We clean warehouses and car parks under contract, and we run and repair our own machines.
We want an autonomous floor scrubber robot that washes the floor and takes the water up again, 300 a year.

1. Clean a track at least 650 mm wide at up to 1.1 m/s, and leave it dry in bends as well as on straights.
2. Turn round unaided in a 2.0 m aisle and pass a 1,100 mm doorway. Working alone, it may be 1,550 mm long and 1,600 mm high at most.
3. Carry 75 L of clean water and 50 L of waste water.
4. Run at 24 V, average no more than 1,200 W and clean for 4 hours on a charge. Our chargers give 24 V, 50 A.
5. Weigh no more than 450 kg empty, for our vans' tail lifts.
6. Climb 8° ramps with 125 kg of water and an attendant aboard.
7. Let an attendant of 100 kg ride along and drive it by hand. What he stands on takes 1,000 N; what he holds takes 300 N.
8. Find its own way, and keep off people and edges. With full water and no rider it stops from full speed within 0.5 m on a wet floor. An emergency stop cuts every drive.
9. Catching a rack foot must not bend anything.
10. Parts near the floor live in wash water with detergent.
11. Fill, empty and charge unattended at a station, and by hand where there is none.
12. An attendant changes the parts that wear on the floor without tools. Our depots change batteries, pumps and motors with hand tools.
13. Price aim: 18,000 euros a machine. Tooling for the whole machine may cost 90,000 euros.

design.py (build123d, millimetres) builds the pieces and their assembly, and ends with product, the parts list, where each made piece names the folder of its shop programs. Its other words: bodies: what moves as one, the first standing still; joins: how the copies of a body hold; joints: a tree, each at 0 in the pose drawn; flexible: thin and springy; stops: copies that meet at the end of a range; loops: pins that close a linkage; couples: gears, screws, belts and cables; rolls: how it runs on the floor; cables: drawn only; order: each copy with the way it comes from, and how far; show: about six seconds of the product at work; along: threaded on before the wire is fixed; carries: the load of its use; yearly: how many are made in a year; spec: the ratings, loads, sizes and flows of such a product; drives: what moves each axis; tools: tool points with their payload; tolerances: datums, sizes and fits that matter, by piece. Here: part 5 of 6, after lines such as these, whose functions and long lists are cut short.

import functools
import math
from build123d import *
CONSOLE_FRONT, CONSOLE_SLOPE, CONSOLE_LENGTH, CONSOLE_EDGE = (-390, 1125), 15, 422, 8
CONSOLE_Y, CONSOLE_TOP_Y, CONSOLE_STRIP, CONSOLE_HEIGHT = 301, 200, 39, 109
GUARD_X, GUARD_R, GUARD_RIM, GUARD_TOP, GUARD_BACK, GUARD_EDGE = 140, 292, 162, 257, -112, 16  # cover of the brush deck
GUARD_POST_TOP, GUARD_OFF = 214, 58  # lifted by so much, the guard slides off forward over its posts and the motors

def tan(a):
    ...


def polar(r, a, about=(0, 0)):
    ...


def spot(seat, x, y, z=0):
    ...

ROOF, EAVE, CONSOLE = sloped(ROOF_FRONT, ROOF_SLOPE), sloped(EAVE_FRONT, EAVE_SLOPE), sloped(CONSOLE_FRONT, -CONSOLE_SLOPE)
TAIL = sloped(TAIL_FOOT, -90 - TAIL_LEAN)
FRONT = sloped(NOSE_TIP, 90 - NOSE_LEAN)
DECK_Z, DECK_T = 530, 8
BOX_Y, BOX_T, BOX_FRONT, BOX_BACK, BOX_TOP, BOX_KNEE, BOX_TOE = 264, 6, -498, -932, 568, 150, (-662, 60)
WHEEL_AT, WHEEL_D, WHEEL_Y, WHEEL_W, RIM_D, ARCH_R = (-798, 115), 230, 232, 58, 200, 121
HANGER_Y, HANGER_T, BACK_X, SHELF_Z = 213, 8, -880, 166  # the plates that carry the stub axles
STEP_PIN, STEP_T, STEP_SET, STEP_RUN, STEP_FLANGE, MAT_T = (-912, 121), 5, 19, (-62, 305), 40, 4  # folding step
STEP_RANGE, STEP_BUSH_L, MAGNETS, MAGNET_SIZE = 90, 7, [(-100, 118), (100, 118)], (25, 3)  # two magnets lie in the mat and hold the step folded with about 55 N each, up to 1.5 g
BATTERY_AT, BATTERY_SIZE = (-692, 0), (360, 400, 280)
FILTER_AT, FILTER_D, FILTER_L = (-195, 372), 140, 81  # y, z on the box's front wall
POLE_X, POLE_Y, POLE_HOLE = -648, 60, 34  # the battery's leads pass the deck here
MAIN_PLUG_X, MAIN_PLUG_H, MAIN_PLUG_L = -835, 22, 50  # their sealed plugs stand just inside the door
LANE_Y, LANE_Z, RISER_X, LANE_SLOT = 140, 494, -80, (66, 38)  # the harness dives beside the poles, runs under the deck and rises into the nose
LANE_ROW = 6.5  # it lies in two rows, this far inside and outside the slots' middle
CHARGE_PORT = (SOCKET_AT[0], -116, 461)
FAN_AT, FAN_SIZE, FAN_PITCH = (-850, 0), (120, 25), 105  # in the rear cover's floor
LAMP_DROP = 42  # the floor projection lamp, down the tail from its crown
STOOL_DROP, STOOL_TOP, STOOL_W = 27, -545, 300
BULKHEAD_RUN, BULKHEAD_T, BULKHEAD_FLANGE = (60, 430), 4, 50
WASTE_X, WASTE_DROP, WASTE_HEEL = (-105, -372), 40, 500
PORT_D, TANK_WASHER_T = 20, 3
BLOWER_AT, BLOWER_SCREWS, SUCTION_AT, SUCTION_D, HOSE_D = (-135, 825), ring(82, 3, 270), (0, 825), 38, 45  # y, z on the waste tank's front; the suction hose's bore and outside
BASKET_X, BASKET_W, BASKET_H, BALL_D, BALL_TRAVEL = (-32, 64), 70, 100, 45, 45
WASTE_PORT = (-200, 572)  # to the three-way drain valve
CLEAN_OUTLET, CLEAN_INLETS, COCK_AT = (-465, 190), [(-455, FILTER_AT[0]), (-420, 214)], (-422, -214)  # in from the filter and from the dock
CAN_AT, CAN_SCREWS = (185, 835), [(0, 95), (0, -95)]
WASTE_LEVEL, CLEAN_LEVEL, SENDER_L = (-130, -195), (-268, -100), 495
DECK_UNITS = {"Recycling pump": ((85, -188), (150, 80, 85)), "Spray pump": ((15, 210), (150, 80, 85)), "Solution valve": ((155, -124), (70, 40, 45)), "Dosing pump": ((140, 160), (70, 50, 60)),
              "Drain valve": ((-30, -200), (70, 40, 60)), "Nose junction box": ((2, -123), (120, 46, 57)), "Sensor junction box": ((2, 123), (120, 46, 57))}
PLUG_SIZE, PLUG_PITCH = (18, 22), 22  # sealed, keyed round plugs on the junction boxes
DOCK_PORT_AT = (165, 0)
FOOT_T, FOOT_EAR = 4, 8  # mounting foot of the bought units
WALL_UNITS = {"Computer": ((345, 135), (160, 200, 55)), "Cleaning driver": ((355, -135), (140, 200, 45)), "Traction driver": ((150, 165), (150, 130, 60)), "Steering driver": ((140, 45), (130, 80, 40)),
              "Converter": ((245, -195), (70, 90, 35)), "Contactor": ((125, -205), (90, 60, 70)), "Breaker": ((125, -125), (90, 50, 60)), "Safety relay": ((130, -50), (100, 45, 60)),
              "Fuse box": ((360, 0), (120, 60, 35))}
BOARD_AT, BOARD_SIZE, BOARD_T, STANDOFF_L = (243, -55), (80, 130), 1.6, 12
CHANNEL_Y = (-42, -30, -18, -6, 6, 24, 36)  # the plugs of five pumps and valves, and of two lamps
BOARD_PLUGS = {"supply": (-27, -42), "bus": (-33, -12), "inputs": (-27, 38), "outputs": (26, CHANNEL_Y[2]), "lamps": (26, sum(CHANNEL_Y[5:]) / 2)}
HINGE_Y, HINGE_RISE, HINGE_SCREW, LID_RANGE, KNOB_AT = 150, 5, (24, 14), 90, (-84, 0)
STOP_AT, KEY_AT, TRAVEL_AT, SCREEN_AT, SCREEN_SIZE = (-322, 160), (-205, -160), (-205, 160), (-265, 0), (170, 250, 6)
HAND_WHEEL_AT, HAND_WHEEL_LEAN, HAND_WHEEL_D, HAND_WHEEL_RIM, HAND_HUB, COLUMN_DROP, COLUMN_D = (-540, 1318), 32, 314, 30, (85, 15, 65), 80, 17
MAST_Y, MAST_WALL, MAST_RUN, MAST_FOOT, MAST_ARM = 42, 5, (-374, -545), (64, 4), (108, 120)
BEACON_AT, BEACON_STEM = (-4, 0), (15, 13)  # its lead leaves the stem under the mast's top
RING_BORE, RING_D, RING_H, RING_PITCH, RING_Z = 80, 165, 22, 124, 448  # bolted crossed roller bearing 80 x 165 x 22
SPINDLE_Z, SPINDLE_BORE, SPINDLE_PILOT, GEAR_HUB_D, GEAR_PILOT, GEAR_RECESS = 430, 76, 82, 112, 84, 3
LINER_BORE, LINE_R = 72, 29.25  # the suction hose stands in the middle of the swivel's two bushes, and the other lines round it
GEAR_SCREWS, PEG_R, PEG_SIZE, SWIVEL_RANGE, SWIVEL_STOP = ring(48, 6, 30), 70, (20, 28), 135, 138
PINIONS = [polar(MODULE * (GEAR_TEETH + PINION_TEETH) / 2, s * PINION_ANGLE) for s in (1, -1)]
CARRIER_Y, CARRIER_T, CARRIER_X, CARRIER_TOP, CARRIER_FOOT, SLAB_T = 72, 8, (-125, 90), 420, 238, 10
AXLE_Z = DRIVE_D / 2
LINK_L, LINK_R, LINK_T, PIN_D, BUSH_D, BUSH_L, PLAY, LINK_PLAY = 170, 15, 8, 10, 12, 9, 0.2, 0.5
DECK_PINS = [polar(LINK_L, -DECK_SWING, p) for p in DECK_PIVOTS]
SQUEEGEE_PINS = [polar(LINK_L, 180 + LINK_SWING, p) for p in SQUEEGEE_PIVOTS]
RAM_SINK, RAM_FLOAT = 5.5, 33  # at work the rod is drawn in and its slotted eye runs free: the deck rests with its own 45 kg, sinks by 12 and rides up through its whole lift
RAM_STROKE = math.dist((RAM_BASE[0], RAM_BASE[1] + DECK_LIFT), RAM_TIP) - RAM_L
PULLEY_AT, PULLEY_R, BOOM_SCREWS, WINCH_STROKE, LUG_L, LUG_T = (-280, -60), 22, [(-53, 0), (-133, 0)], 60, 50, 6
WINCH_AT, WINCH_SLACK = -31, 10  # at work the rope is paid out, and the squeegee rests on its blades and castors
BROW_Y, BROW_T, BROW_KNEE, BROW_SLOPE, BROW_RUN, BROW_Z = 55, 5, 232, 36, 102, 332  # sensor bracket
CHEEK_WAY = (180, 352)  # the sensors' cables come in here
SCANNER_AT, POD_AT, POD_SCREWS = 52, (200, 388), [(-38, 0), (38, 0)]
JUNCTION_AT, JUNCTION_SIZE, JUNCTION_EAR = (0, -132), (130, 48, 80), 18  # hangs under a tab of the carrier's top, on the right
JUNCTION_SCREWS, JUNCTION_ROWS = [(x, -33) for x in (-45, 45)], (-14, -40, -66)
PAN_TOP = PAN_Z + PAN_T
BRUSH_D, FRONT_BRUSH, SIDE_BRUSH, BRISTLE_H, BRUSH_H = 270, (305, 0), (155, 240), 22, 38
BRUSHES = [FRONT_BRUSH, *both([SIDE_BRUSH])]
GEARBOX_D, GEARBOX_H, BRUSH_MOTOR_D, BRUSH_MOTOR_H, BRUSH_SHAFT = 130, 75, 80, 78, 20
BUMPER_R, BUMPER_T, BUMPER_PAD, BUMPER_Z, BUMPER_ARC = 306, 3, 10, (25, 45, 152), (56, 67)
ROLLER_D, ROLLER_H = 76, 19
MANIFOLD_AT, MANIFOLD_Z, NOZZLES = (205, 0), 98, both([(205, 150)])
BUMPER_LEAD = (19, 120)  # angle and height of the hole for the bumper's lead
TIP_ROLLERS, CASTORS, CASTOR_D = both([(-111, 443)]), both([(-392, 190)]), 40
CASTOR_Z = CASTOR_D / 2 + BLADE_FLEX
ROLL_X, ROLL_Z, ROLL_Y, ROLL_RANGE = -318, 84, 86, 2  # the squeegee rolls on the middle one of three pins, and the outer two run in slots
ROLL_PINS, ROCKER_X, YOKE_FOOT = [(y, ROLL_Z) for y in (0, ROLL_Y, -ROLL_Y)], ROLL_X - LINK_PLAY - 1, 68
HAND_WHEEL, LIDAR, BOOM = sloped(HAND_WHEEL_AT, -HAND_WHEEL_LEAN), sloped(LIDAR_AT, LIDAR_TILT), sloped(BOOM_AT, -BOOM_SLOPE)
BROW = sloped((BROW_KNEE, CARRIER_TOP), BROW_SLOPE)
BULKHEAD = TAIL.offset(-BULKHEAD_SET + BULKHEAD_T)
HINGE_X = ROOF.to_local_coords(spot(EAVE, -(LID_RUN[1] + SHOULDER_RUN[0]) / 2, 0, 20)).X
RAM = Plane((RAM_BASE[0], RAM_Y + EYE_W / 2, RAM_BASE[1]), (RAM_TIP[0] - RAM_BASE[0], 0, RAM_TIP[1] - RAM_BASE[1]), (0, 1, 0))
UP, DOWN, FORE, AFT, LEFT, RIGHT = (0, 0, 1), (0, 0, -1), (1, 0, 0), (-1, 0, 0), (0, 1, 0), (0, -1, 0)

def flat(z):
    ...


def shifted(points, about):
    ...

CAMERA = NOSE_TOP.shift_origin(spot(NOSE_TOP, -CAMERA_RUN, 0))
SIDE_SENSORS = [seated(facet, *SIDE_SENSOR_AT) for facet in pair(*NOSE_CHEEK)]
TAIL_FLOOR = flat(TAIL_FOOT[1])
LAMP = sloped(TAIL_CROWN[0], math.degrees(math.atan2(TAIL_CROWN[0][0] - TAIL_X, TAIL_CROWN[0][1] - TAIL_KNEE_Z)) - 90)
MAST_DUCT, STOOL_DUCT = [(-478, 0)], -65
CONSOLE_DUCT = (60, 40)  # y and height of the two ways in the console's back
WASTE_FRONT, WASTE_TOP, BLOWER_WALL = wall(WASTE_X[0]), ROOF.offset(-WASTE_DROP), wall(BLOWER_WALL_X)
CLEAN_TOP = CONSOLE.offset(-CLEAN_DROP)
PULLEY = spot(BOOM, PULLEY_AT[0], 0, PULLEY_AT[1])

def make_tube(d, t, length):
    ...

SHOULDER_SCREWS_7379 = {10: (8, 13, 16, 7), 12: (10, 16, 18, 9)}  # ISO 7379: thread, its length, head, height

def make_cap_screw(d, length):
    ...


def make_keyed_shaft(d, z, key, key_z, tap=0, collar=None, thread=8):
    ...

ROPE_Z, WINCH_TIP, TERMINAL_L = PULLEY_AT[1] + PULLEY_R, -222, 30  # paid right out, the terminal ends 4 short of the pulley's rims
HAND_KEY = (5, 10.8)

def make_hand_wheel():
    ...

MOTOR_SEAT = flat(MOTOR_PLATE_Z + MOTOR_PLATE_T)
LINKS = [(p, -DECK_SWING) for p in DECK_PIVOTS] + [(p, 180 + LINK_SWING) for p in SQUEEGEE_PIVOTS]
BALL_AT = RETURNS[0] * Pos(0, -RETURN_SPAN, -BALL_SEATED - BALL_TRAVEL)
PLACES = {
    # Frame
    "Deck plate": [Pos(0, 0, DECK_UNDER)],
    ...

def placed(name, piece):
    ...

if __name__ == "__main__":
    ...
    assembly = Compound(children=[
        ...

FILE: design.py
        *placed("Steering sensor shaft", make_keyed_shaft(COLUMN_D, (-COLUMN_DROP - MAST_WALL - 21, -35.5), HAND_KEY, (-62, -38), -35.5, (COLUMN_D + 4, -COLUMN_DROP - MAST_WALL + 0.5, -HAND_HUB[2]))),  # Steering sensor shaft
        *placed("Steering sensor screw", make_cap_screw(5, 12)),  # Steering sensor screw
        *placed("Hand wheel", make_hand_wheel()),  # Hand wheel
        *placed("Hand wheel washer", make_tube(30, 10.8, 2)),  # Hand wheel washer
        *placed("Hand wheel screw, thread lock", make_cap_screw(8, 18)),  # Hand wheel screw, thread lock
    ])


S235, S355, C45, STAINLESS, ALUMINIUM = "mild steel S235", "structural steel S355", "steel C45", "stainless steel 304", "aluminium 6061-T6"
BLACK, DARK, SILVER = "#232527 paint", "#45424a plastic", "#8f877f paint"
A2 = {"material": "stainless steel", "finish": "stainless steel"}  # fasteners that stand in the wash water
PITCH = {5: 0.8, 6: 1, 8: 1.25, 10: 1.5, 12: 1.75, 22: 1.5}


def made(folder, material, finish):
    return {"folder": folder, "material": material, "finish": finish}


def bought(name, material, finish, grams, threads=None):
    return {"bought": name, "material": material, "finish": finish, "grams": grams, **({"threads": threads} if threads else {})}


def tapped(d, points, z, depth, male=False):
    return [{"male": male, "d": d, "pitch": PITCH[d], "from": [x, y, z], "to": [x, y, z + depth]} for x, y in points]


def studded(d, z, length):
    return tapped(d, [(0, 0)], z, length, True)


def grommet(size, grams):
    return {**bought("rubber cable grommet for a " + size, "rubber", "black rubber", grams), "flexible": True}


def tank_seal(wall):
    return {**bought(f"EPDM tank grommet for a {PORT_D} mm hole, {wall} mm wall", "rubber EPDM", "black rubber", 2), "flexible": True}


def shoulder(length, d=PIN_D):
    thread, run = SHOULDER_SCREWS_7379[d][:2]
    return bought(f"shoulder screw {d} x {length}, M{thread}, ISO 7379, stainless 17-4 PH, H900", "stainless steel", "stainless steel", round(d * d * (0.14 + 0.006 * length)), studded(thread, -length, -run))


RING = "bolted crossed roller bearing 80 x 165 x 22, sealed, static 50.9 kN"
DRIVE = "wheel drive 220 x 70, 103 N m: 24 V 1200 W motor 3000 rpm, 27:1 gearbox, 10 N m spring brake with hand release, 2500-line encoder, siped wet-grip tread of 75 Shore A, IP54"
STEER = "brushless planetary gear motor 62 mm, 24 V 85 W, 110:1, 36 rpm, 16 N m, 16 shaft in taper roller bearings for 3200 N radial, 2500-line encoder"
ENCODER = "multi-turn absolute encoder 58 mm on a bearing flange with a 16 shaft, CAN, 12 V 1 W"
BRUSH_DRIVE = "brushless brush gear motor 24 V 200 W, 14:1, 220 rpm, 8 N m, lip seal, Hall encoder"
DECK_RAM = "electric linear actuator 24 V, 3000 N, 6 mm/s, stroke 35, slotted eye, self-locking, end switches and potentiometer"
SQUEEGEE_RAM = "electric linear actuator 24 V, 500 N, 15 mm/s, stroke 70, self-locking, end switches and potentiometer"
HELM = "steer-by-wire sensor with ball bearings, friction brake and encoder, 12 V 1 W"
STOP = "low-profile emergency stop mushroom switch for a 22 mm hole, 2 NC, 3 A"
HINGE = "torque hinge 66 x 50, 2.5 N m, with a stop at 90 degrees"
CASTOR = "fixed castor 40 x 15, M8 stud"
FILTER = "five-stage water filter with band clamp"
SOCKET = "charging socket 24 V 50 A with flap"
BUSH = bought("flanged plain bush 10 x 12 x 9, flange 18, plastic", "acetal", "grey plastic", 1)
BRUSH = "disc brush 270, polypropylene bristles, for a magnetic three-lug hub"
FLOAT = "ball float shut-off 45 with mesh cage and weld-on return bend for a 40 pipe"
HATCH = "weld-in screw hatch 200 with EPDM seal"
FILLER = "weld-in filler neck 64 with tethered screw cap"
NOSE_BOXES = bought("sealed junction box IP67 with eight keyed M12 plugs, 24 V 10 A", "PA6", "black plastic", 220)
WIDE_WASHER = bought("wide washer 6.4 x 18 x 1.6, ISO 7093", "stainless steel", "blackened steel", 2.8)
PANEL_NUT = bought("panel nut M22 x 1.5", "PA6", "grey plastic", 4, tapped(22, [(0, 0)], 0, 6))


def copies(name, *numbers):
    """The names of a piece's copies: all, or those with these numbers."""
    return [f"{name}-{k}" for k in numbers or range(1, len(PLACES[name]) + 1)]


def every(*names):
    return [copy for name in names for copy in copies(name)]


def joined(kind, these, those):
    """One join for each copy of the longer list, to the other list's copies in turn."""
    return [[copy, those[k % len(those)], kind] for k, copy in enumerate(these)]


def hinge(name, on, moves, centre, axis, **more):
    return {"name": name, "type": "hinge", "on": on, "moves": moves, "at": list(centre), "axis": list(axis), **more}


def mid(point, y=0):
    return [point[0], y, point[1]]


def put(names, way=UP, travel=600):
    """One step for each copy, all from the same side."""
    return [{"put": [name], "from": list(way), "travel": travel} for name in names]


def unit(names, way=UP, travel=600):
    return [{"put": list(names), "from": list(way), "travel": travel}]


def routed(names, *moves):
    return [{"put": list(names), "path": [list(move) for move in moves]}]


def axial(name, *numbers, travel=60, sign=1):
    """Screws, nuts, bushes and the like, each along its own axis; those that come the same way share a step."""
    ways = {}
    for copy in copies(name, *numbers):
        way = Plane(PLACES[name][int(copy.rpartition("-")[2]) - 1]).z_dir * sign
        ways.setdefault(tuple(round(v, 5) + 0 for v in way), []).append(copy)
    return [step for way, names in ways.items() for step in unit(names, way, travel)]


def group(name, steps, way=UP, travel=900, path=None):
    """What is built aside on the bench, and its way in."""
    return [{"group": name, "steps": steps}, *(routed(["@" + name], *path) if path else unit(["@" + name], way, travel))]


def first(name):
    return [{"put": [name]}]


SIDES = ((1, "left", LEFT, RIGHT), (2, "right", RIGHT, LEFT))
LINK_FRAMES = ("deck upper link", "deck lower link", "squeegee upper link", "squeegee lower link")
BRUSH_NAMES = ("front brush", "left brush", "right brush")


def rear_wheel(k, side, out, inward):
    bearing = lambda n: copies("Wheel bearing outer ring", n) + copies("Wheel bearing inner ring", n)
    steps = first(f"Wheel centre-{k}") + put(copies("Tyre", k), out, 100) + unit(bearing(k), inward, 60) + put(copies("Bearing spacer", k), out, 60) + unit(bearing(k + 2), out, 60)
    return group(side + " rear wheel", steps, out, 150)


def link_frame(k, *path):
    steps = first(f"Link tube-{k}") + put(every("Rope lug") * (k == 3), LEFT, 120) + put(copies("Link", 2 * k - 1), LEFT, 40) + put(copies("Link", 2 * k), RIGHT, 40) + axial("Link bush", k, k + 4, travel=30)
    return group(LINK_FRAMES[k - 1], steps, path=path) + axial("Link pin, thread lock", k, k + 4)


FRAME_STEPS = (first("Deck plate-1") + put(every("Axle hanger"), DOWN) + put(every("Battery shelf", "Front wall", "Spine"), DOWN) + put(every("Back wall"), AFT) + put(every("Box side left"), LEFT) + put(every("Box side right"), RIGHT)
               + put(every("Step bar"), DOWN) + put(every("Motor block")))
CARRIER_STEPS = (first("Carrier top-1") + put(every("Carrier side", "Carrier back", "Carrier foot"), DOWN) + put(every("Sensor brow"), FORE) + put(every("Boom side", "Boom top", "Rope keeper", "Boom end"), AFT) + put(copies("Sensor cheek", 1) + every("Carrier boss"), LEFT) + put(copies("Sensor cheek", 2), RIGHT)
                 + axial("Cheek grommet", travel=30) + axial("Laser scanner") + axial("Scanner screw") + [step for k, _, out, _ in SIDES for step in put(copies("Peep cover", k), out)] + axial("Peep screw")
                 + group("winch", unit(every("Squeegee actuator", "Squeegee actuator rod")) + axial("Rope terminal"), DOWN) + axial("Squeegee actuator screw") + put(every("Rope pulley"), -BOOM.z_dir, 100) + axial("Pulley pin", travel=100) + axial("Pulley nut"))
DECK_STEPS = (first("Brush pan-1") + put(every("Deck upright", "Guard post", "Ledge post")) + put(every("Skirt rail"), DOWN) + put(every("Bumper band"), FORE) + put(every("Deck boss"), LEFT) + put(every("Deck tie"), FORE)
              + put(every("Bumper pad"), FORE) + unit(every("Bumper nut")) + axial("Bumper bolt") + axial("Deck bush", travel=30) + axial("Lead grommet", 2, 3, travel=20) + axial("Water manifold") + axial("Nozzle")
              + [step for k in (1, 2, 3) for step in unit(copies("Brush motor", k) + copies("Brush motor shaft", k))] + axial("Brush motor screw, thread lock")
              + unit(every("Brush hub"), DOWN) + axial("Hub magnet") + axial("Hub screw, thread lock") + axial("Lug screw, thread lock") + unit(every("Brush hood")) + axial("Hood screw")
              + [step for k, _, out, _ in SIDES for step in put(copies("Side skirt", k) + copies("Skirt strap", k), out)] + axial("Skirt screw, thread lock")
              + group("ledge", first("Bumper ledge-1") + axial("Guard roller", 1, 2, 3, 4) + axial("Roller pin, thread lock", 1, 2, 3, 4) + axial("Roller nut", 1, 2, 3, 4)) + axial("Ledge screw"))
YOKE_STEPS = (first("Yoke plate-1") + put(every("Rocker")) + axial("Roll bush", travel=30) + group("yoke bar", first("Yoke bar-1") + put(every("Yoke cheek"), FORE) + axial("Yoke bush", travel=30), FORE)
              + axial("Roll pin, thread lock"))
SQUEEGEE_STEPS = (first("Squeegee beam-1") + put(every("Knob boss", "Rear rail", "Front rail"), DOWN) + put(every("Suction stub")) + put(every("Rear blade", "Rear strap", "Front blade", "Front strap"), DOWN) + axial("Blade thumb screw")
                  + [step for k in (1, 2) for step in unit(copies("Castor fork", k) + copies("Castor wheel", k), DOWN)] + axial("Castor nut") + axial("Guard roller", 5, 6) + axial("Roller pin, thread lock", 5, 6) + axial("Roller nut", 5, 6)
                  + group("yoke", YOKE_STEPS) + axial("Squeegee knob"))
STEERING_STEPS = (first("Motor plate-1") + unit(every("Steering motor", "Steering motor shaft")) + unit(every("Swivel encoder", "Swivel encoder shaft")) + axial("Steering motor screw")
                  + axial("Pinion", sign=-1) + axial("Pinion set screw, thread lock", travel=25))
WASTE_STEPS = (first("Waste tank-1") + axial("Tank strut", travel=300) + axial("Tank foot", 1, 2, 3, 4) + axial("Waste tank fitting", travel=120) + axial("Dump elbow")
               + routed(every("Float cage", "Float ball"), (0, 135, 0), (85, 0, -45), (0, 0, 400)) + routed(every("Debris basket"), (0, -65, 0), (80, 0, -45), (0, 0, 400)) + axial("Riser", travel=340, sign=-1)
               + axial("Suction elbow") + unit(every("Hatch ring", "Hatch cap"), ROOF.z_dir) + axial("Level seal") + axial("Level switch", travel=80))
CLEAN_STEPS = (first("Clean tank-1") + axial("Tank foot", 5, 6, 7, 8) + axial("Overflow pipe", travel=600, sign=-1) + axial("Clean tank fitting") + axial("Clean tank inlet") + axial("Drain cock")
               + unit(every("Filler neck", "Filler cap")) + axial("Sender seal") + axial("Level sender", travel=550))
BLOWER_STEPS = first("Blower wall-1") + axial("Blower gasket", sign=-1) + axial("Blower") + axial("Detergent can") + axial("Blower screw", travel=150) + axial("Cable clamp") + axial("Clamp screw")
UPPER_STEPS = (first("Bridge-1") + put(every("Mast stool", "Console post", "Handle post"), CONSOLE.z_dir) + axial("Mast post") + put(copies("Cheek", 1), LEFT) + put(copies("Cheek", 2), RIGHT) + put(every("Bulkhead"), TAIL.z_dir)
               + axial("Duct grommet", sign=-1) + axial("Board standoff", sign=-1) + unit(every(*WALL_UNITS), TAIL.z_dir) + axial("Unit screw", travel=100) + axial("IO board") + axial("Board screw"))
CONSOLE_STEPS = (first("Console-1") + unit(every("Emergency stop button", "Emergency stop head"), CONSOLE.z_dir) + axial("Key switch") + axial("Travel switch") + axial("Touch screen") + axial("Console nut", travel=130))
ROOF_STEPS = (first("Shoulder-1") + [step for k in (1, 2) for step in unit(copies("Hinge fixed leaf", k) + copies("Hinge moving leaf", k), ROOF.z_dir)] + put(every("Lid"), -ROOF.z_dir)
              + axial("Hinge screw") + axial("Hinge nut") + axial("Lid knob") + axial("Knob screw"))
MAST_STEPS = (first("Mast foot-1") + put(every("Mast side"), ROOF.z_dir) + put(every("Mast front"), FORE) + put(every("Mast top")) + routed(every("Steering sensor", "Steering sensor shaft"), HAND_WHEEL.z_dir * -66, ROOF.z_dir * -150) + axial("Steering sensor screw") + put(every("Lidar"), LIDAR.x_dir, 150) + axial("Lidar screw")
              + axial("Beacon") + axial("Beacon screw") + [step for k, _, out, _ in SIDES for step in put(copies("Mast cover", k), out)] + axial("Mast cover screw") + put(every("Mast gasket"), -ROOF.z_dir, 60))
ORDER = [  # cables and hoses go in before the covers, and each weldment is coated before anything is screwed to it; neither is a step here
    *FRAME_STEPS, *axial("Pole grommet"), *axial("Deck grommet"), *axial("Wall grommet"), *axial("Exhaust grommet"), *axial("Lead grommet", 1, sign=-1),
    *put(every("Swivel housing"), DOWN), *axial("Housing screw, thread lock"), *unit(every("Swivel bearing outer ring", "Swivel bearing inner ring"), DOWN), *axial("Outer ring screw"), *put(every("Gear hub")),
    *group("spindle", first("Spindle-1") + axial("Swivel bush", 2), DOWN), *axial("Inner ring screw", travel=80), *group("swivel gear", first("Swivel gear-1") + axial("Stop peg") + axial("Peg screw, thread lock")), *axial("Gear screw, thread lock"), *axial("Swivel bush", 1),
    *group("steering drive", STEERING_STEPS), *axial("Motor plate screw", travel=100), *axial("Motor plate dowel"), *unit(every(*DECK_UNITS)), *axial("Pump screw", travel=300),
    *group("waste tank", WASTE_STEPS), *group("clean tank", CLEAN_STEPS),
    *[step for name in ("Tank washer", "Tank nut") for step in axial(name, 1, 2, 3, 4, 5, 6) + axial(name, 7, 8, travel=40)], *axial("Dump clip", sign=-1), *axial("Clip screw"), *axial("Dump cuff", travel=300),
    *unit(every("Water filter", "Filter band"), FORE, 300), *axial("Filter screw", travel=450), *routed(every("Dock coupling"), (0, 0, -100)), *axial("Dock screw"),
    *group("upper frame", UPPER_STEPS, TAIL.x_dir), *axial("Sill screw, thread lock"),
    *group("blower", BLOWER_STEPS, path=[(132, 0, 0), (0, 0, 600)]), *axial("Blower wall screw"), *axial("Panel grommet"),
    *put(every("Nose frame"), FORE), *axial("Nose frame screw"),
    *group("carrier", CARRIER_STEPS, DOWN), *axial("Head screw", travel=260),
    *link_frame(1, (0, 0, -50), (500, 0, 0)), *link_frame(2, (500, 0, -100)), *link_frame(3, (0, 0, -300)), *link_frame(4, (0, 0, -300)), *put(every("Junction box"), RIGHT), *axial("Junction screw", travel=120),
    *group("brush deck", DECK_STEPS, FORE), *axial("Deck pin, thread lock"), *unit(every("Deck actuator", "Deck actuator rod"), LEFT), *axial("Actuator pin, thread lock"),
    *group("guard", first("Deck guard-1") + axial("Guard spacer", sign=-1), path=[(0, 0, GUARD_OFF), (700, 0, 0)]), *axial("Cover washer", 1, 2, 3, 4), *axial("Guard screw"),
    *[step for k in (1, 2, 3) for step in unit(copies("Disc brush", k) + copies("Brush plate", k), DOWN)], *axial("Drop sensor left"), *axial("Drop sensor right"), *axial("Drop sensor screw"),
    *unit(every("Drive unit", "Drive wheel"), DOWN), *axial("Drive screw, thread lock", travel=260),
    *group("squeegee", SQUEEGEE_STEPS, DOWN), *axial("Yoke pin, thread lock"),
    *put(every("Battery"), AFT), *axial("Battery screw, thread lock", travel=200), *unit(every("Charging socket", "Socket flap"), RIGHT), *axial("Socket screw"), *put(every("Battery door"), AFT), *axial("Door screw"),
    *group("step", first("Step-1") + put(every("Step mat", "Step magnet"), FORE) + axial("Step bush"), AFT), *axial("Step axle", travel=550), *axial("Step washer", travel=20), *axial("Step screw, thread lock", travel=30),
    *axial("Stub axle", travel=120, sign=-1), *axial("Axle screw, thread lock"), *[step for side in SIDES for step in rear_wheel(*side)], *axial("Wheel washer"), *axial("Wheel screw, thread lock"), *axial("Hub cap"),
    *group("nose", first("Nose-1") + axial("Depth camera") + axial("Camera screw") + axial("Side sensor window") + axial("Window screw") + axial("Window nut"), FORE),
    *group("fascia", first("Fascia-1") + axial("Fascia spacer", sign=-1), FRONT.z_dir), *axial("Nose screw"),
    *group("console", CONSOLE_STEPS, path=[ROOF.z_dir * 26, CONSOLE.z_dir * 400]), *axial("Cover washer", 5, 6, 7, 8), *axial("Console screw"), *axial("Grab handle"), *axial("Handle screw", travel=100),
    *group("rear cover", first("Rear cover-1") + axial("Projection lamp") + axial("Lamp nut") + put(every("Fan"), TAIL.x_dir - TAIL.z_dir, 400) + axial("Fan screw") + axial("Fan nut") + axial("Tail shoe"), AFT), *axial("Rear cover washer"), *axial("Rear cover screw"),
    *group("lid and shoulder", ROOF_STEPS, ROOF.z_dir), *axial("Mast sleeve", sign=-1), *group("mast", MAST_STEPS, ROOF.z_dir), *axial("Mast screw"),
    *axial("Hand wheel"), *axial("Hand wheel washer"), *axial("Hand wheel screw, thread lock"),
    *group("left panel", first("Side panel left-1") + axial("Panel stud", 1, 2, 3, 4, sign=-1), LEFT), *group("right panel", first("Side panel right-1") + axial("Panel stud", 5, 6, 7, 8, sign=-1), RIGHT),
]

# MIG fillets on the steel, TIG on the stainless; the squeegee's rails are stitch-welded.
# On the tanks "weld" is a spin weld (feet, fittings, elbows) or a hot-air weld (pipes, bends, necks): no fastener passes a wet wall. The tyres are bonded on
JOINS = [
    *joined("weld", every("Box side left", "Box side right", "Front wall", "Back wall", "Axle hanger", "Spine", "Motor block"), every("Deck plate")),
    *joined("weld", every("Box side left", "Box side right", "Axle hanger", "Spine"), every("Front wall")), *joined("weld", every("Box side left", "Box side right", "Axle hanger"), every("Back wall")),
    *joined("weld", every("Axle hanger", "Step bar"), every("Battery shelf")), *joined("press", every("Motor plate dowel"), every("Motor block")), *joined("press", every("Swivel bush"), every("Swivel gear", "Spindle")), ["Swivel bush-1", "Gear hub-1", "press"],
    *joined("weld", every("Carrier side", "Carrier back", "Sensor brow"), every("Carrier top")), *joined("weld", every("Carrier side"), every("Carrier foot")), *joined("weld", every("Carrier side", "Boom side"), every("Carrier back")), *joined("weld", every("Boom side"), every("Boom top")),
    *[[side, other, "weld"] for side in every("Boom side") for other in every("Boom end", "Rope keeper")], *joined("weld", every("Sensor cheek"), every("Sensor brow")), ["Carrier boss-1", "Carrier side-1", "weld"],
    *[[f"Link-{k + 1}", f"Link tube-{k // 2 + 1}", "weld"] for k in range(8)], ["Rope lug-1", "Link tube-3", "weld"],
    *joined("weld", every("Deck upright", "Guard post", "Ledge post", "Skirt rail", "Bumper band"), every("Brush pan")), ["Deck boss-1", "Deck upright-1", "weld"], *joined("weld", every("Deck upright"), every("Deck tie")),
    *joined("weld", every("Rear rail", "Front rail", "Suction stub", "Knob boss"), every("Squeegee beam")), *joined("weld", every("Yoke cheek"), every("Yoke bar")), ["Rocker-1", "Yoke plate-1", "weld"], ["Roll bush-1", "Rocker-1", "press"],
    *joined("weld", every("Cheek", "Mast stool", "Console post", "Handle post"), every("Bridge")), *joined("weld", every("Cheek"), every("Bulkhead")), *joined("weld", every("Mast post"), every("Mast stool")),
    *[[side, other, "weld"] for side in every("Mast side") for other in every("Mast foot", "Mast front", "Mast top")],
    *joined("weld", every("Waste tank fitting", "Suction elbow", "Dump elbow", "Riser", "Tank strut", "Hatch ring") + copies("Tank foot", 1, 2, 3, 4), every("Waste tank")),
    *joined("weld", every("Clean tank fitting", "Clean tank inlet", "Drain cock", "Overflow pipe", "Filler neck") + copies("Tank foot", 5, 6, 7, 8), every("Clean tank")),
    *joined("weld", every("Float cage", "Debris basket"), every("Riser")), ["Dump cuff-1", "Dump clip-1", "clamp"], *joined("magnet", every("Brush plate"), every("Hub magnet")),
    *joined("glue", every("Tyre"), every("Wheel centre")), *joined("press", every("Hub cap", "Wheel bearing outer ring"), every("Wheel centre")), *joined("press", every("Step bush"), every("Step")),
    *joined("press", every("Link bush"), copies("Link", 1, 3, 5, 7, 2, 4, 6, 8)), *joined("press", every("Deck bush"), copies("Deck upright", 1, 1, 2, 2)), *joined("press", every("Yoke bush"), copies("Yoke cheek", 1, 1, 2, 2)),
    *joined("press", every("Board standoff"), every("Bulkhead")), *joined("snap", every("Pole grommet", "Deck grommet", "Exhaust grommet"), every("Deck plate")), *joined("snap", every("Wall grommet"), every("Front wall")),
    *joined("snap", every("Panel grommet"), ["Cheek-1"] * 4 + ["Cheek-2"] * 4), *joined("snap", every("Panel stud"), every("Panel grommet")),
    *joined("glue", every("Panel stud"), every("Side panel left") * 4 + every("Side panel right") * 4), *joined("glue", every("Fascia spacer"), every("Fascia")), *joined("glue", every("Side sensor window"), every("Nose")),
    *joined("snap", every("Lead grommet"), ["Axle hanger-2", *every("Deck upright")]), ["Cheek grommet-1", "Sensor cheek-2", "snap"], *joined("snap", every("Duct grommet"), every("Mast stool")),
    *joined("snap", every("Level seal", "Sender seal"), every("Waste tank", "Clean tank")), *joined("press", every("Level switch", "Level sender"), every("Level seal", "Sender seal")),
    *joined("glue", every("Guard spacer"), every("Deck guard")), *joined("glue", every("Tail shoe"), every("Rear cover")), *joined("glue", every("Side skirt"), every("Skirt strap")),
    ["Step mat-1", "Step-1", "glue"], *joined("glue", every("Step magnet"), every("Step")), ["Blower gasket-1", "Blower wall-1", "glue"], ["Mast gasket-1", "Mast foot-1", "glue"], ["Bumper pad-1", "Bumper band-1", "glue"],
]

BODIES = {
    "body": [],
    "head": every("Swivel bearing inner ring", "Spindle", "Gear hub", "Swivel bush", "Inner ring screw", "Swivel gear", "Gear screw, thread lock", "Stop peg", "Peg screw, thread lock", "Carrier top", "Carrier side", "Carrier foot", "Carrier back", "Boom side", "Boom top", "Sensor brow", "Sensor cheek",
                  "Boom end", "Rope keeper", "Cheek grommet", "Peep cover", "Peep screw", "Carrier boss", "Head screw", "Drive unit", "Drive screw, thread lock", "Junction box", "Junction screw", "Laser scanner", "Scanner screw", "Drop sensor left", "Drop sensor right", "Drop sensor screw",
                  "Link pin, thread lock", "Squeegee actuator", "Squeegee actuator screw", "Pulley pin", "Pulley nut") + copies("Actuator pin, thread lock", 2),
    "drive wheel": every("Drive wheel"),
    "steering pinion": every("Steering motor shaft") + copies("Pinion", 1) + copies("Pinion set screw, thread lock", 1),
    "encoder pinion": every("Swivel encoder shaft") + copies("Pinion", 2) + copies("Pinion set screw, thread lock", 2),
    **{name: copies("Link", 2 * k + 1, 2 * k + 2) + copies("Link tube", k + 1) + every("Rope lug") * (k == 2) + copies("Link bush", k + 1, k + 5) + copies(("Deck", "Yoke")[k // 2] + " pin, thread lock", k % 2 + 1, k % 2 + 3) for k, name in enumerate(LINK_FRAMES)},
    "deck": every("Brush pan", "Deck upright", "Deck boss", "Deck tie", "Deck bush", "Bumper band", "Bumper pad", "Bumper bolt", "Bumper nut", "Guard post", "Ledge post", "Skirt rail", "Side skirt", "Skirt strap", "Skirt screw, thread lock", "Brush motor", "Brush motor screw, thread lock",
                  "Brush hood", "Hood screw", "Water manifold", "Nozzle", "Bumper ledge", "Ledge screw", "Deck guard", "Guard spacer", "Guard screw")
            + copies("Cover washer", 1, 2, 3, 4) + copies("Roller nut", 1, 2, 3, 4) + copies("Lead grommet", 2, 3) + copies("Roller pin, thread lock", 1, 2, 3, 4) + copies("Actuator pin, thread lock", 1),
    "deck actuator": every("Deck actuator"),
    "deck actuator rod": every("Deck actuator rod"),
    **{name: [c for piece in ("Brush motor shaft", "Brush hub", "Hub magnet", "Hub screw, thread lock", "Disc brush", "Brush plate") for c in copies(piece, k + 1)] + copies("Lug screw, thread lock", 3 * k + 1, 3 * k + 2, 3 * k + 3) for k, name in enumerate(BRUSH_NAMES)},
    "squeegee": every("Squeegee beam", "Rear rail", "Front rail", "Suction stub", "Rear blade", "Front blade", "Rear strap", "Front strap", "Blade thumb screw", "Castor fork", "Castor nut", "Yoke plate", "Rocker",
                      "Squeegee knob", "Knob boss") + copies("Roller pin, thread lock", 5, 6) + copies("Roller nut", 5, 6) + copies("Roll bush", 1),
    "yoke": every("Yoke bar", "Yoke cheek", "Yoke bush", "Roll pin, thread lock") + copies("Roll bush", 2, 3),
    "squeegee actuator rod": every("Squeegee actuator rod", "Rope terminal"),
    "rope pulley": every("Rope pulley"),
    **{f"guard roller {k}": copies("Guard roller", k) for k in range(1, 7)},
    **{f"{side} castor": copies("Castor wheel", k) for k, side, _, _ in SIDES},
    **{f"{side} rear wheel": copies("Wheel centre", k) + copies("Tyre", k) + copies("Hub cap", k) + copies("Wheel bearing outer ring", k, k + 2) for k, side, _, _ in SIDES},
    "hand wheel": every("Steering sensor shaft", "Hand wheel", "Hand wheel washer", "Hand wheel screw, thread lock"),
    "lid": every("Lid", "Lid knob", "Knob screw", "Hinge moving leaf") + copies("Hinge screw", 1, 2, 3, 4) + copies("Hinge nut", 1, 2, 3, 4),
    "step": every("Step", "Step mat", "Step magnet", "Step bush"),
    "stop head": every("Emergency stop head"),
    "float ball": every("Float ball"),
}

JOINTS = [
    hinge("swivel", "body", "head", (0, 0, RING_Z + RING_H / 2), UP, range=[-SWIVEL_RANGE, SWIVEL_RANGE]),  # the controller's limits; the peg meets the motor plate 3 degrees later
    hinge("steering pinion", "body", "steering pinion", (*PINIONS[0], MOTOR_SEAT.origin.Z), UP),
    hinge("encoder pinion", "body", "encoder pinion", (*PINIONS[1], MOTOR_SEAT.origin.Z), UP),
    hinge("drive wheel", "head", "drive wheel", (0, 0, AXLE_Z), LEFT),
    *[hinge(f"{side} rear wheel", "body", f"{side} rear wheel", mid(WHEEL_AT, out[1] * (WHEEL_Y + WHEEL_W / 2)), LEFT) for _, side, out, _ in SIDES],
    *[hinge(name, "head", name, mid(pivot), LEFT) for name, (pivot, _) in zip(LINK_FRAMES, LINKS)],
    hinge("deck level", "deck upper link", "deck", mid(DECK_PINS[0]), LEFT),
    hinge("deck actuator eye", "deck", "deck actuator", RAM.origin, LEFT),
    {"name": "deck lift", "type": "slide", "on": "deck actuator", "moves": "deck actuator rod", "at": list(spot(RAM, 150, 0)), "axis": list(RAM.x_dir), "range": [-RAM_SINK, round(RAM_STROKE, 1)]},
    *[hinge(name, "deck", name, (*centre, PAN_TOP), UP) for name, centre in zip(BRUSH_NAMES, BRUSHES)],
    hinge("squeegee level", "squeegee upper link", "yoke", mid(SQUEEGEE_PINS[0]), LEFT),
    hinge("squeegee roll", "yoke", "squeegee", (ROCKER_X - LINK_T / 2, 0, ROLL_Z), FORE, range=[-ROLL_RANGE, ROLL_RANGE], holds_by="load", after={"squeegee lift": WINCH_STROKE}),  # the floor sets it
    {"name": "squeegee lift", "type": "slide", "on": "head", "moves": "squeegee actuator rod", "at": list(spot(BOOM, -140, 0, ROPE_Z)), "axis": list(BOOM.x_dir), "range": [-WINCH_SLACK, WINCH_STROKE]},
    hinge("rope pulley", "head", "rope pulley", PULLEY, LEFT),
    *[hinge(f"guard roller {k + 1}", "deck" if k < 4 else "squeegee", f"guard roller {k + 1}", (PLACES["Guard roller"][k] * Pos(0, 0, ROLLER_H / 2)).position, UP) for k in range(6)],
    *[hinge(f"{side} castor", "squeegee", f"{side} castor", (*CASTORS[k - 1], CASTOR_Z), LEFT) for k, side, _, _ in SIDES],
    hinge("hand wheel", "body", "hand wheel", spot(HAND_WHEEL, 0, 0, -COLUMN_DROP - 15), HAND_WHEEL.z_dir),
    hinge("lid", "body", "lid", spot(ROOF, HINGE_X, 0, HINGE_RISE), RIGHT, range=[0, LID_RANGE], holds_by=["Hinge fixed leaf-1", "Hinge moving leaf-1"]),  # the hinges' own stops end it 7 short of the lidar; they are not drawn
    {"name": "stop button", "type": "slide", "on": "body", "moves": "stop head", "at": list(spot(CONSOLE, *STOP_AT, CONSOLE_HEIGHT + 8)), "axis": list(-CONSOLE.z_dir), "range": [0, 5],
     "holds_by": ["Emergency stop button-1", "Emergency stop head-1"]},
    hinge("step", "body", "step", mid(STEP_PIN), RIGHT, range=[0, STEP_RANGE], holds_by=["Step magnet-1", "Battery door-1"]),
    {"name": "float", "type": "slide", "on": "body", "moves": "float ball", "at": list(BALL_AT.position), "axis": list(UP), "range": [0, BALL_TRAVEL], "holds_by": "load"},
]  # the key and travel switches, the socket's flap, the brake's lever, the drain cock, the bumper pad and the brushes on their magnets move too, and are drawn rigid

# ================================================================ Cables and hoses

BEND = 3.3  # bend radius, in diameters
FLOOR_Z = CARRIER_FOOT + SLAB_T + 5.5  # of the tube that runs along the carrier's floor
BLACK_CORD, GREY_CORD, RED_CORD, HOSE = "black rubber", "dark grey rubber", "red rubber", "black plastic"


def cable(d, finish, *way):
    """A cable along corners, each rounded to the bend radius; a body's name stands before the corners that it carries."""
    body, corners = "body", []
    for entry in way:
        if isinstance(entry, str):
            body = entry
        else:
            corners.append((body, Vector(entry)))
    runs = [(b - a).normalized() for (_, a), (_, b) in zip(corners, corners[1:])]
    marks = [(*corners[0], runs[0])]
    for (body, p), u, v in zip(corners[1:], runs, runs[1:]):
        reach = BEND * d * tan(u.get_angle(v) / 2)
        marks += [(body, p - u * reach, u), (body, p + v * reach, v)] if reach > 1 else [(body, p, v)]
    marks.append((*corners[-1], runs[-1]))
    if marks[1][0] != marks[0][0]:  # the first bend starts right at an end that moves
        del marks[1]
    return {"d": d, "finish": finish, "through": [[body, [round(c, 1) for c in p], [round(c, 3) for c in u]] for body, p, u in marks]}


def lead(name, x, y, rise):
    """Out of a unit's lid at (x, y) from its middle, to a corner that far above its seat."""
    seat, ((u, v), size) = (BULKHEAD, WALL_UNITS[name]) if name in WALL_UNITS else (flat(DECK_Z), DECK_UNITS[name])
    return [spot(seat, u + x, v + y, z) for z in (size[2], rise)]


def plug(name, rise, y=0):
    """Out of one of the IO board's sockets."""
    u, v = shifted([BOARD_PLUGS[name]], BOARD_AT)[0]
    return [spot(BULKHEAD, u, v + y, z) for z in (STANDOFF_L - BULKHEAD_T + BOARD_T, rise)]


def jumper(d, finish, start, end):
    return cable(d, finish, *start, *end[::-1])


def end_face(name, side):
    """The x of a deck unit's front or back."""
    (x, _), size = DECK_UNITS[name]
    return x + side * (size[0] / 2 - 2 * FOOT_EAR)


def terminal(name, y, z, foot=35):
    """Out of the lower side of a unit in the bulkhead's bottom row."""
    (u, v), size = WALL_UNITS[name]
    return [spot(BULKHEAD, x, v + y, z) for x in (u - size[0] / 2 + 2 * FOOT_EAR, foot)]


def dive(y, row, rise=0):
    """Down the bulkhead, through the deck, forward under it and up into the nose, in the lane at y; row 1 is the inner one, and -1 the outer."""
    k = row * LANE_ROW
    return [spot(BULKHEAD, 56, y, rise)] * (rise > 0) + [(POLE_X + k, y, 588 + 11 * row), (POLE_X + k, y, LANE_Z + k), (RISER_X - k, y, LANE_Z + k)]


def arch(y, top):
    """Up through a clamp on the blower's wall."""
    return [(INNER_X, y, top)]


def bore(angle, top, bottom):
    """Down the swivel beside the suction hose, loose in its bushes."""
    x, y = polar(LINE_R, angle)
    return [(x, y, top), "head", (x, y, SPINDLE_Z), (x, y, bottom)]


def socket(end, column, row, reach):
    """Out of a plug at the front (1) or the back (-1) of the head's junction box, to a corner that far beyond; column 1 is the inner one, and row 0 the top."""
    x = JUNCTION_SIZE[0] / 2 + PLUG_SIZE[1]
    return [(end * u, JUNCTION_AT[1] + column * PLUG_PITCH / 2, CARRIER_TOP + JUNCTION_ROWS[row]) for u in (x, x + reach)]


def round_the_side(y, z, x, column, row):
    """Out of the carrier's back over the suction hose, and in a loop round its right side to the junction box."""
    plug, corner = socket(-1, column, row, -x - JUNCTION_SIZE[0] / 2 - PLUG_SIZE[1])
    return [(-30, y, z), (x, y, z), corner, plug]


def to_wheel(y, x, z, end):
    """Out of the carrier's back, and in a loop under the suction hose to the wheel's terminal box."""
    return [(-60, y, z), (x, y, z), (x - 10, end, 205), (-30, end, 180)]


def nose_plug(name, column, row, rise):
    return lead(name, (column - 1.5) * PLUG_PITCH, row * PLUG_PITCH / 2, rise)


def from_console(y, z, rise):
    """Out through the console's back and down the bulkhead."""
    return [spot(CONSOLE, x, y, CONSOLE_DUCT[1] + z) for x in (45 - CONSOLE_LENGTH, -26 - CONSOLE_LENGTH)] + [spot(BULKHEAD, 400, y, 76 + z), spot(BULKHEAD, 340, y, rise)]


def from_mast(x, y):
    """Down the duct under the mast and out through the stool's leg."""
    return [spot(ROOF, MAST_DUCT[0][0] + x, y, z) for z in (14, STOOL_DUCT)] + [spot(ROOF, STOOL_TOP - 20, y, STOOL_DUCT)]


def device(point, depth, drop):
    return [spot(CONSOLE, *point, CONSOLE_HEIGHT - z) for z in (depth, drop)]


BATTERY_TOP = SHELF_Z + BATTERY_SIZE[2]

ROPE_END = (SQUEEGEE_PINS[0][0] - LUG_L, 0, SQUEEGEE_PINS[0][1])
DOCK_X, FILTER_TOP = DOCK_PORT_AT[0], FILTER_AT[1] + FILTER_D / 2 + 10
NOSE_BOX, SENSOR_BOX = "Nose junction box", "Sensor junction box"
INNER_X, OUTER_X, MAIN_Z = RISER_X - LANE_ROW, RISER_X + LANE_ROW, BATTERY_TOP + MAIN_PLUG_H
RAM_TAIL = [spot(RAM, x, -40) for x in (145, 172)]

# Rails
#   24 V main, 127 A with every load at its rating: battery (240 Ah, with its 250 A protection board) -> 160 A breaker; 35 mm2. The minus lands on the traction driver's stud, and goes on to the cleaning driver and the fuse box's bar.
#   Charging, 50 A: the socket and the dock reach the battery's own charging plugs behind its 63 A fuse; 10 mm2. The dock's contacts are dead until it is docked.
#   24 V drives, 220 A with every motor at its peak: breaker -> 250 A contactor -> traction driver (135 A) and cleaning driver (85 A), 25 mm2 each; traction driver's stud -> 15 A fuse -> steering driver.
#   24 V pumps and valves, 4 A: traction driver's stud -> 7.5 A fuse -> the IO board's pump and valve outputs, in a third core of the control cables.
#   24 V head, 64 A peak: cleaning driver -> 80 A fuse -> the drivers in the head's junction box; 2 x 10 mm2.
#   24 V control, 4 A: the breaker's 30 A tap -> 10 A fuse -> safety relay's terminals, with the key switch in the live core -> converter and IO board.
#   12 V, 10 A: converter -> fan and computer, which feeds the lidar, screen, camera, scanner, swivel encoder, hand wheel sensor and drop sensors through their data cables.
# Stop: the button's two NC contacts, the bumper's two, and the scanner's two outputs -> safety relay -> contactor coil. With the contactor open all drivers, pumps and valves are dead, and the wheel's spring brake closes.
#   After a trip by bumper or scanner, the computer or the travel switch resets the relay: it then mutes those two for 5 s, in which the traction driver is held to 0.1 m/s backward. The button is never muted.
#   Without power, the brake's lever frees the wheel for pushing.
# Loads
#   wheel motor 62 A, 120 A peak: traction driver, 2 x 16 mm2; its brake 1 A and its encoder: traction driver, own cable
#   steering motor 5 A, 10 A peak, and its encoder: steering driver, own cable; swivel encoder: CAN, nose data cable
#   three brush motors 10 A, 20 A peak, two lift actuators 4 A, their Hall sensors and potentiometers: the head's junction box, a plug each; RS-485 in the head signal cable
#   blower 21 A: cleaning driver, own cable 2 x 4 mm2
#   pumps 1.5 A, valves and dosing pump 0.2 A, waste level switch: IO board, nose loom; beacon, projection lamp, clean level sender: IO board, own cables
#   side sensors and depth camera: computer, nose data cable; scanner and drop sensors: computer, head signal cable; travel switch: computer, own cable
# Swivel: its lines are torsion-rated, fill half the bushes' bore, and hang free for 800 mm or more between their clamps and their plugs: under 170 degrees a metre. The hose and the water tube turn in their cuffs.
CABLES = [
    # supply and stop circuit
    *[cable(12, finish, *start, (POLE_X, s * POLE_Y, 600), (POLE_X, s * POLE_Y, MAIN_Z), (-715, s * 22, MAIN_Z), *((MAIN_PLUG_X + MAIN_PLUG_L + x, s * POLE_Y, MAIN_Z) for x in (16, 0)))
      for s, finish, start in ((-1, RED_CORD, terminal("Breaker", 18, 40)), (1, BLACK_CORD, terminal("Traction driver", -56, 40)))],
    cable(10, BLACK_CORD, (CHARGE_PORT[0], 32 - BOX_Y - BOX_T, CHARGE_PORT[2]), (CHARGE_PORT[0], CHARGE_PORT[1] - 15, CHARGE_PORT[2])),
    cable(10, BLACK_CORD, (CHARGE_PORT[0] + 20, *CHARGE_PORT[1:]), (-620, *CHARGE_PORT[1:]), *((x, -120, LANE_Z - LANE_ROW) for x in (-540, DOCK_X - 7)), (DOCK_X - 7, -17, LANE_Z + 12)),
    jumper(12, RED_CORD, lead("Breaker", 15, 0, 110), lead("Contactor", 15, 0, 110)),
    jumper(10, RED_CORD, lead("Contactor", -15, 0, 150), lead("Traction driver", -35, 0, 150)),
    jumper(10, RED_CORD, lead("Contactor", 0, -14, 150), lead("Cleaning driver", -45, -42, 125)),
    jumper(10, BLACK_CORD, lead("Traction driver", 30, -28, 130), lead("Cleaning driver", -45, 56, 122)),
    jumper(6, BLACK_CORD, lead("Traction driver", 48, -42, 104), lead("Fuse box", -36, 20, 104)),
    jumper(6, BLACK_CORD, lead("Fuse box", -36, 8, 66), lead("Steering driver", 35, -28, 66)),
    jumper(6, RED_CORD, lead("Traction driver", 12, 0, 128), lead("Fuse box", -20, 8, 128)),
    jumper(6, RED_CORD, lead("Fuse box", -4, 20, 66), lead("Steering driver", 35, 28, 66)),
    jumper(6, RED_CORD, lead("Breaker", -15, 12, 114), lead("Fuse box", -20, -22, 114)),
    jumper(6, GREY_CORD, lead("Fuse box", -36, -4, 86), lead("Safety relay", -8, 14, 86)),
    jumper(5, GREY_CORD, lead("Safety relay", 0, -10, 134), lead("Contactor", 0, 20, 134)),
    jumper(4, GREY_CORD, lead("Computer", -45, -56, 142), lead("Safety relay", 28, -2, 142)),  # reset
    jumper(6, GREY_CORD, lead("Safety relay", 20, -10, 85), lead("Converter", -8, 14, 85)),
    jumper(6, GREY_CORD, lead("Converter", 8, -14, 70), plug("supply", 70)),
    jumper(6, GREY_CORD, lead("Converter", 8, 28, 92), lead("Computer", -56, -70, 92)),
    cable(6, GREY_CORD, *device(STOP_AT, 45, 69), *from_console(CONSOLE_DUCT[0] + 4, 4, 97), *lead("Safety relay", 25, 10, 97)[::-1]),
    cable(5, GREY_CORD, *device(KEY_AT, 40, 65), *from_console(-CONSOLE_DUCT[0] - 4, 4, 106), *lead("Safety relay", 10, 10, 106)[::-1]),
    cable(4, GREY_CORD, *device(TRAVEL_AT, 40, 79), *from_console(CONSOLE_DUCT[0], -9.5, 70), *lead("Computer", -45, -28, 70)[::-1]),
    cable(4, BLACK_CORD, *(spot(TAIL_FLOOR, FAN_AT[0], y, 16) for y in (-FAN_SIZE[0] / 2, -245)), *lead("Converter", 8, -28, 100)[::-1]),
    # CAN and RS-485
    jumper(5, GREY_CORD, lead("Computer", -56, 28, 82), lead("Traction driver", 48, 14, 82)),
    jumper(5, GREY_CORD, lead("Computer", -56, -42, 78), lead("Steering driver", 35, 14, 78)),
    jumper(5, GREY_CORD, lead("Computer", -45, -84, 76), plug("bus", 76, 2.5)),
    jumper(5, GREY_CORD, lead("Cleaning driver", -45, 14, 66), plug("bus", 66, -2.5)),
    # console and mast
    cable(6, GREY_CORD, *device(SCREEN_AT, 22, 69), *from_console(CONSOLE_DUCT[0] - 4, 4, 92), *lead("Computer", -56, -56, 92)[::-1]),
    cable(5, GREY_CORD, spot(LIDAR, -34, 0), spot(LIDAR, -34, 0, -32), *from_mast(0, 5), *from_console(CONSOLE_DUCT[0] + 4, -4, 86), *lead("Computer", -56, -14, 86)[::-1]),
    cable(4, GREY_CORD, spot(HAND_WHEEL, 0, 0, -COLUMN_DROP - MAST_WALL - 32), *from_mast(-5, 0), *from_console(CONSOLE_DUCT[0] - 4, -4, 80), *lead("Computer", -56, 0, 80)[::-1]),
    cable(4, BLACK_CORD, *(spot(LIDAR, x, 0, z) for x, z in ((BEACON_AT[0] - BEACON_STEM[0] / 2, 110.5), (-57, 110.5), (-72, 98), (-68, 50))), *from_mast(0, -5), *from_console(4 - CONSOLE_DUCT[0], 4, 70), *plug("lamps", 70, -6)[::-1]),
    cable(4, BLACK_CORD, spot(LAMP, -LAMP_DROP, 0, -16), spot(LAMP, -LAMP_DROP, 0, -31), *plug("lamps", 56, 6)[::-1]),
    cable(4, GREY_CORD, *(spot(CLEAN_TOP, *CLEAN_LEVEL, z) for z in (5, 50)), *from_console(-CONSOLE_DUCT[0], -5, 58), *plug("inputs", 58, 3)[::-1]),
    # to the nose
    cable(8, BLACK_CORD, *terminal("Steering driver", 25, 22, 15), *dive(118, -1), (OUTER_X, 118, 690), (*polar(29, 158, PINIONS[0]), 690)),
    cable(8, BLACK_CORD, *lead("Cleaning driver", -45, -28, 122), *dive(-151, -1, 122), (OUTER_X, -151, BLOWER_AT[1] - 70)),
    cable(8, GREY_CORD, *plug("outputs", 96), *dive(-134, -1, 96), (OUTER_X, -134, 615), *nose_plug(NOSE_BOX, 1, -1, 85)[::-1]),
    *[cable(4, GREY_CORD, *plug("outputs", 30, y - CHANNEL_Y[2]), plug("outputs", 68)[1]) for y in CHANNEL_Y[:5] if y != CHANNEL_Y[2]],  # the loom's tails
    cable(4, GREY_CORD, *plug("inputs", 44, -3), plug("outputs", 68)[1]),
    cable(6, GREY_CORD, *lead("Computer", -56, 14, 118), *dive(134, -1, 118), (OUTER_X, 134, 608), *nose_plug(SENSOR_BOX, 0, 1, 78)[::-1]),
    jumper(5, BLACK_CORD, nose_plug(NOSE_BOX, 3, -1, 100), [(125, -188, DECK_Z + z) for z in (73, 100)]),
    cable(5, BLACK_CORD, *nose_plug(NOSE_BOX, 0, 1, 100), (-58, 0, DECK_Z + 100), (-20, 165, DECK_Z + 100), (55, 210, DECK_Z + 100), (55, 210, DECK_Z + 73)),
    jumper(4, BLACK_CORD, nose_plug(NOSE_BOX, 3, 1, 78), lead("Solution valve", -12, -12, 78)),
    jumper(4, BLACK_CORD, nose_plug(NOSE_BOX, 0, -1, 74), lead("Drain valve", 0, 0, 74)),
    cable(4, BLACK_CORD, *nose_plug(NOSE_BOX, 2, 1, 98), (52, -40, DECK_Z + 98), (52, 80, DECK_Z + 98), *lead("Dosing pump", -12, -14, 98)[::-1]),
    cable(4, GREY_CORD, *(spot(WASTE_TOP, *WASTE_LEVEL, z) for z in (5, 28)), spot(WASTE_TOP, -42, -215, 28), (-76, -240, 900), (-22, -235, 715), *nose_plug(NOSE_BOX, 2, -1, 165)[::-1]),
    cable(5, GREY_CORD, *nose_plug(SENSOR_BOX, 3, -1, 136), (56, 10, DECK_Z + 136), *((*PINIONS[1], DECK_Z + z) for z in (136, 110))),
    cable(5, GREY_CORD, spot(CAMERA, 0, 0), spot(CAMERA, 0, 0, -40), (30, 95, 800), *nose_plug(SENSOR_BOX, 2, -1, 200)[::-1]),
    cable(4, GREY_CORD, *(spot(SIDE_SENSORS[0], 0, 0, z) for z in (0, -30)), *nose_plug(SENSOR_BOX, 3, 1, 190)[::-1]),
    cable(4, GREY_CORD, *(spot(SIDE_SENSORS[1], 0, 0, z) for z in (0, -30)), (52, -100, 790), (48, 110, 760), *nose_plug(SENSOR_BOX, 2, 1, 180)[::-1]),
    # through the swivel
    cable(8, GREY_CORD, *terminal("Traction driver", -44, 50, 45), *dive(121, 1), *arch(121, 740), *bore(130, 740, 345), (-19, 60, 290), *to_wheel(60, -228, 290, -114)),
    cable(10, RED_CORD, *terminal("Traction driver", -32, 50, 45), *dive(133, 1), *arch(133, 740), *bore(96, 740, 268), *to_wheel(40, -200, 268, -91)),
    cable(10, BLACK_CORD, *terminal("Traction driver", -19, 50, 45), *dive(146, 1), *arch(146, 740), *bore(62, 740, 268), *to_wheel(54, -214, 268, -103)),
    cable(8, RED_CORD, *lead("Cleaning driver", -45, 42, 132), *dive(-120, 1, 132), *arch(-120, 726), *bore(-108, 726, 400), (-12, -56, 338), *round_the_side(-56, 338, -176, -1, 1)[1:]),
    cable(8, BLACK_CORD, *lead("Cleaning driver", -45, 28, 132), *dive(-130, 1, 132), *arch(-130, 726), *bore(-78, 726, 326), *round_the_side(-54, 326, -180, -1, 2)),
    cable(8, GREY_CORD, *lead("Computer", -56, 42, 110), *dive(-140, 1, 110), *arch(-140, 726), *bore(-48, 726, 338), *round_the_side(-64, 338, -160, 1, 1)),
    cable(6, GREY_CORD, *lead("Safety relay", -25, -10, 100), *dive(-149, 1, 100), *arch(-149, 726), (34, -42, 726), *bore(-18, 726, 326), (30, -56, 326), *round_the_side(-65, 326, -160, 1, 2)),
    # on the head
    cable(6, GREY_CORD, "head", (0, -152, AXLE_Z + 32.5), (0, -152, 186), (0, -122, 186)),
    cable(5, BLACK_CORD, "head", *socket(-1, -1, 0, 66), (-153, -40, 412), (-153, 104, 412), (-76, 104, 412), (-76, 104, 300), "deck actuator", *RAM_TAIL[::-1]),
    cable(5, BLACK_CORD, "head", *socket(-1, 1, 0, 56), (-143, -40, 414), (-143, 56, 414), spot(BOOM, WINCH_AT - 18, 56, -62), spot(BOOM, WINCH_AT - 18, 18, -62)),
    cable(5, GREY_CORD, "head", *socket(1, 1, 0, 60), *((CHEEK_WAY[0] - 3, y, CHEEK_WAY[1]) for y in (-121, 0)), spot(BROW, SCANNER_AT, 0, -34), spot(BROW, SCANNER_AT, 0)),
    cable(4, GREY_CORD, "head", *socket(1, -1, 0, 66), *((CHEEK_WAY[0] + 3, y, CHEEK_WAY[1]) for y in (-143, -26)), *((POD_AT[0], y, POD_AT[1] - 2) for y in (-26, -BROW_Y - BROW_T))),
    cable(4, GREY_CORD, "head", *((POD_AT[0], s * (BROW_Y + BROW_T), POD_AT[1] + 2) for s in (-1, 1))),  # the left drop sensor hangs on the right one
    cable(8, BLACK_CORD, "head", *socket(1, 1, 2, 28), (115, -121, 300), (85, -121, 235), "deck", (150, -121, 175), (205, -110, 175), (215, -50, 175), (*polar(BRUSH_MOTOR_D / 2, 200, FRONT_BRUSH), 175)),
    cable(8, BLACK_CORD, "head", *socket(1, -1, 2, 28), (115, -143, 300), (70, -143, 235), "deck", (110, -150, 185), (*polar(BRUSH_MOTOR_D / 2, 110, BRUSHES[2]), 185)),
    cable(8, BLACK_CORD, "head", *socket(1, 1, 1, 44), (131, -121, 300), (103, -121, 238), "deck", (150, -121, 200), (228, -70, 200), (228, 90, 200), (*polar(BRUSH_MOTOR_D / 2, -60, SIDE_BRUSH), 200)),
    cable(4, GREY_CORD, "head", *socket(1, -1, 1, 44), (131, -143, 300), (100, -143, 240), "deck", (160, -140, 222), (243, -60, 222), (243, 50, 222), (310, 90, 160),
          *((*polar(r, BUMPER_LEAD[0], (GUARD_X, 0)), BUMPER_LEAD[1]) for r in (BUMPER_R - 30, BUMPER_R + BUMPER_T))),
    # wash water: clean tank -> spray pump -> solution valve, where the detergent joins -> nozzles -> the brushes' troughs; the tubes go into push-fit sockets
    cable(12, HOSE, (*CLEAN_OUTLET, DECK_Z - 20), (*CLEAN_OUTLET, 468), (-300, 162, 468), (OUTER_X, 162, LANE_Z - LANE_ROW), (OUTER_X, 162, 662), *lead("Spray pump", -22, 15, 132)[::-1]),
    cable(12, HOSE, *lead("Spray pump", -22, -18, 170), (150, 110, 700), *lead("Solution valve", 8, -8, 170)[::-1]),
    cable(10, HOSE, *lead("Solution valve", -6, 10, 175), *bore(18, 705, FLOOR_Z), (135, 9, FLOOR_Z), "deck", (*MANIFOLD_AT, 165), (*MANIFOLD_AT, PAN_TOP + 54)),
    *[cable(8, HOSE, "deck", (x, math.copysign(16, y), MANIFOLD_Z - 4), (x, y, MANIFOLD_Z + 10), (x, y, PAN_TOP + 18)) for x, y in NOZZLES],
    cable(6, "clear", (-50, CAN_AT[0] - 10, CAN_AT[1] - 82), (-50, CAN_AT[0] - 10, 725), (20, 165, 680), *lead("Dosing pump", -8, 12, 130)[::-1]),
    jumper(6, "clear", lead("Dosing pump", 12, 0, 105), lead("Solution valve", 12, 10, 105)),
    # waste water: waste tank -> strainer -> three-way valve -> recycling pump -> filter -> clean tank, or -> dock; the dock fills the clean tank; the dump hose empties the waste tank by hand
    cable(12, HOSE, (WASTE_X[0] + 20, *WASTE_PORT), (end_face("Drain valve", -1), *WASTE_PORT)),
    cable(12, HOSE, (end_face("Drain valve", 1), *WASTE_PORT), (end_face("Recycling pump", -1), *WASTE_PORT)),
    cable(12, HOSE, *lead("Recycling pump", -38, 18, 135), (OUTER_X, -163, 665), (OUTER_X, -163, LANE_Z - LANE_ROW), *((CLEAN_INLETS[0][0], FILTER_AT[0] + 35, z) for z in (LANE_Z, FILTER_TOP))),
    cable(12, HOSE, (*CLEAN_INLETS[0], FILTER_TOP), (*CLEAN_INLETS[0], DECK_Z - 20)),
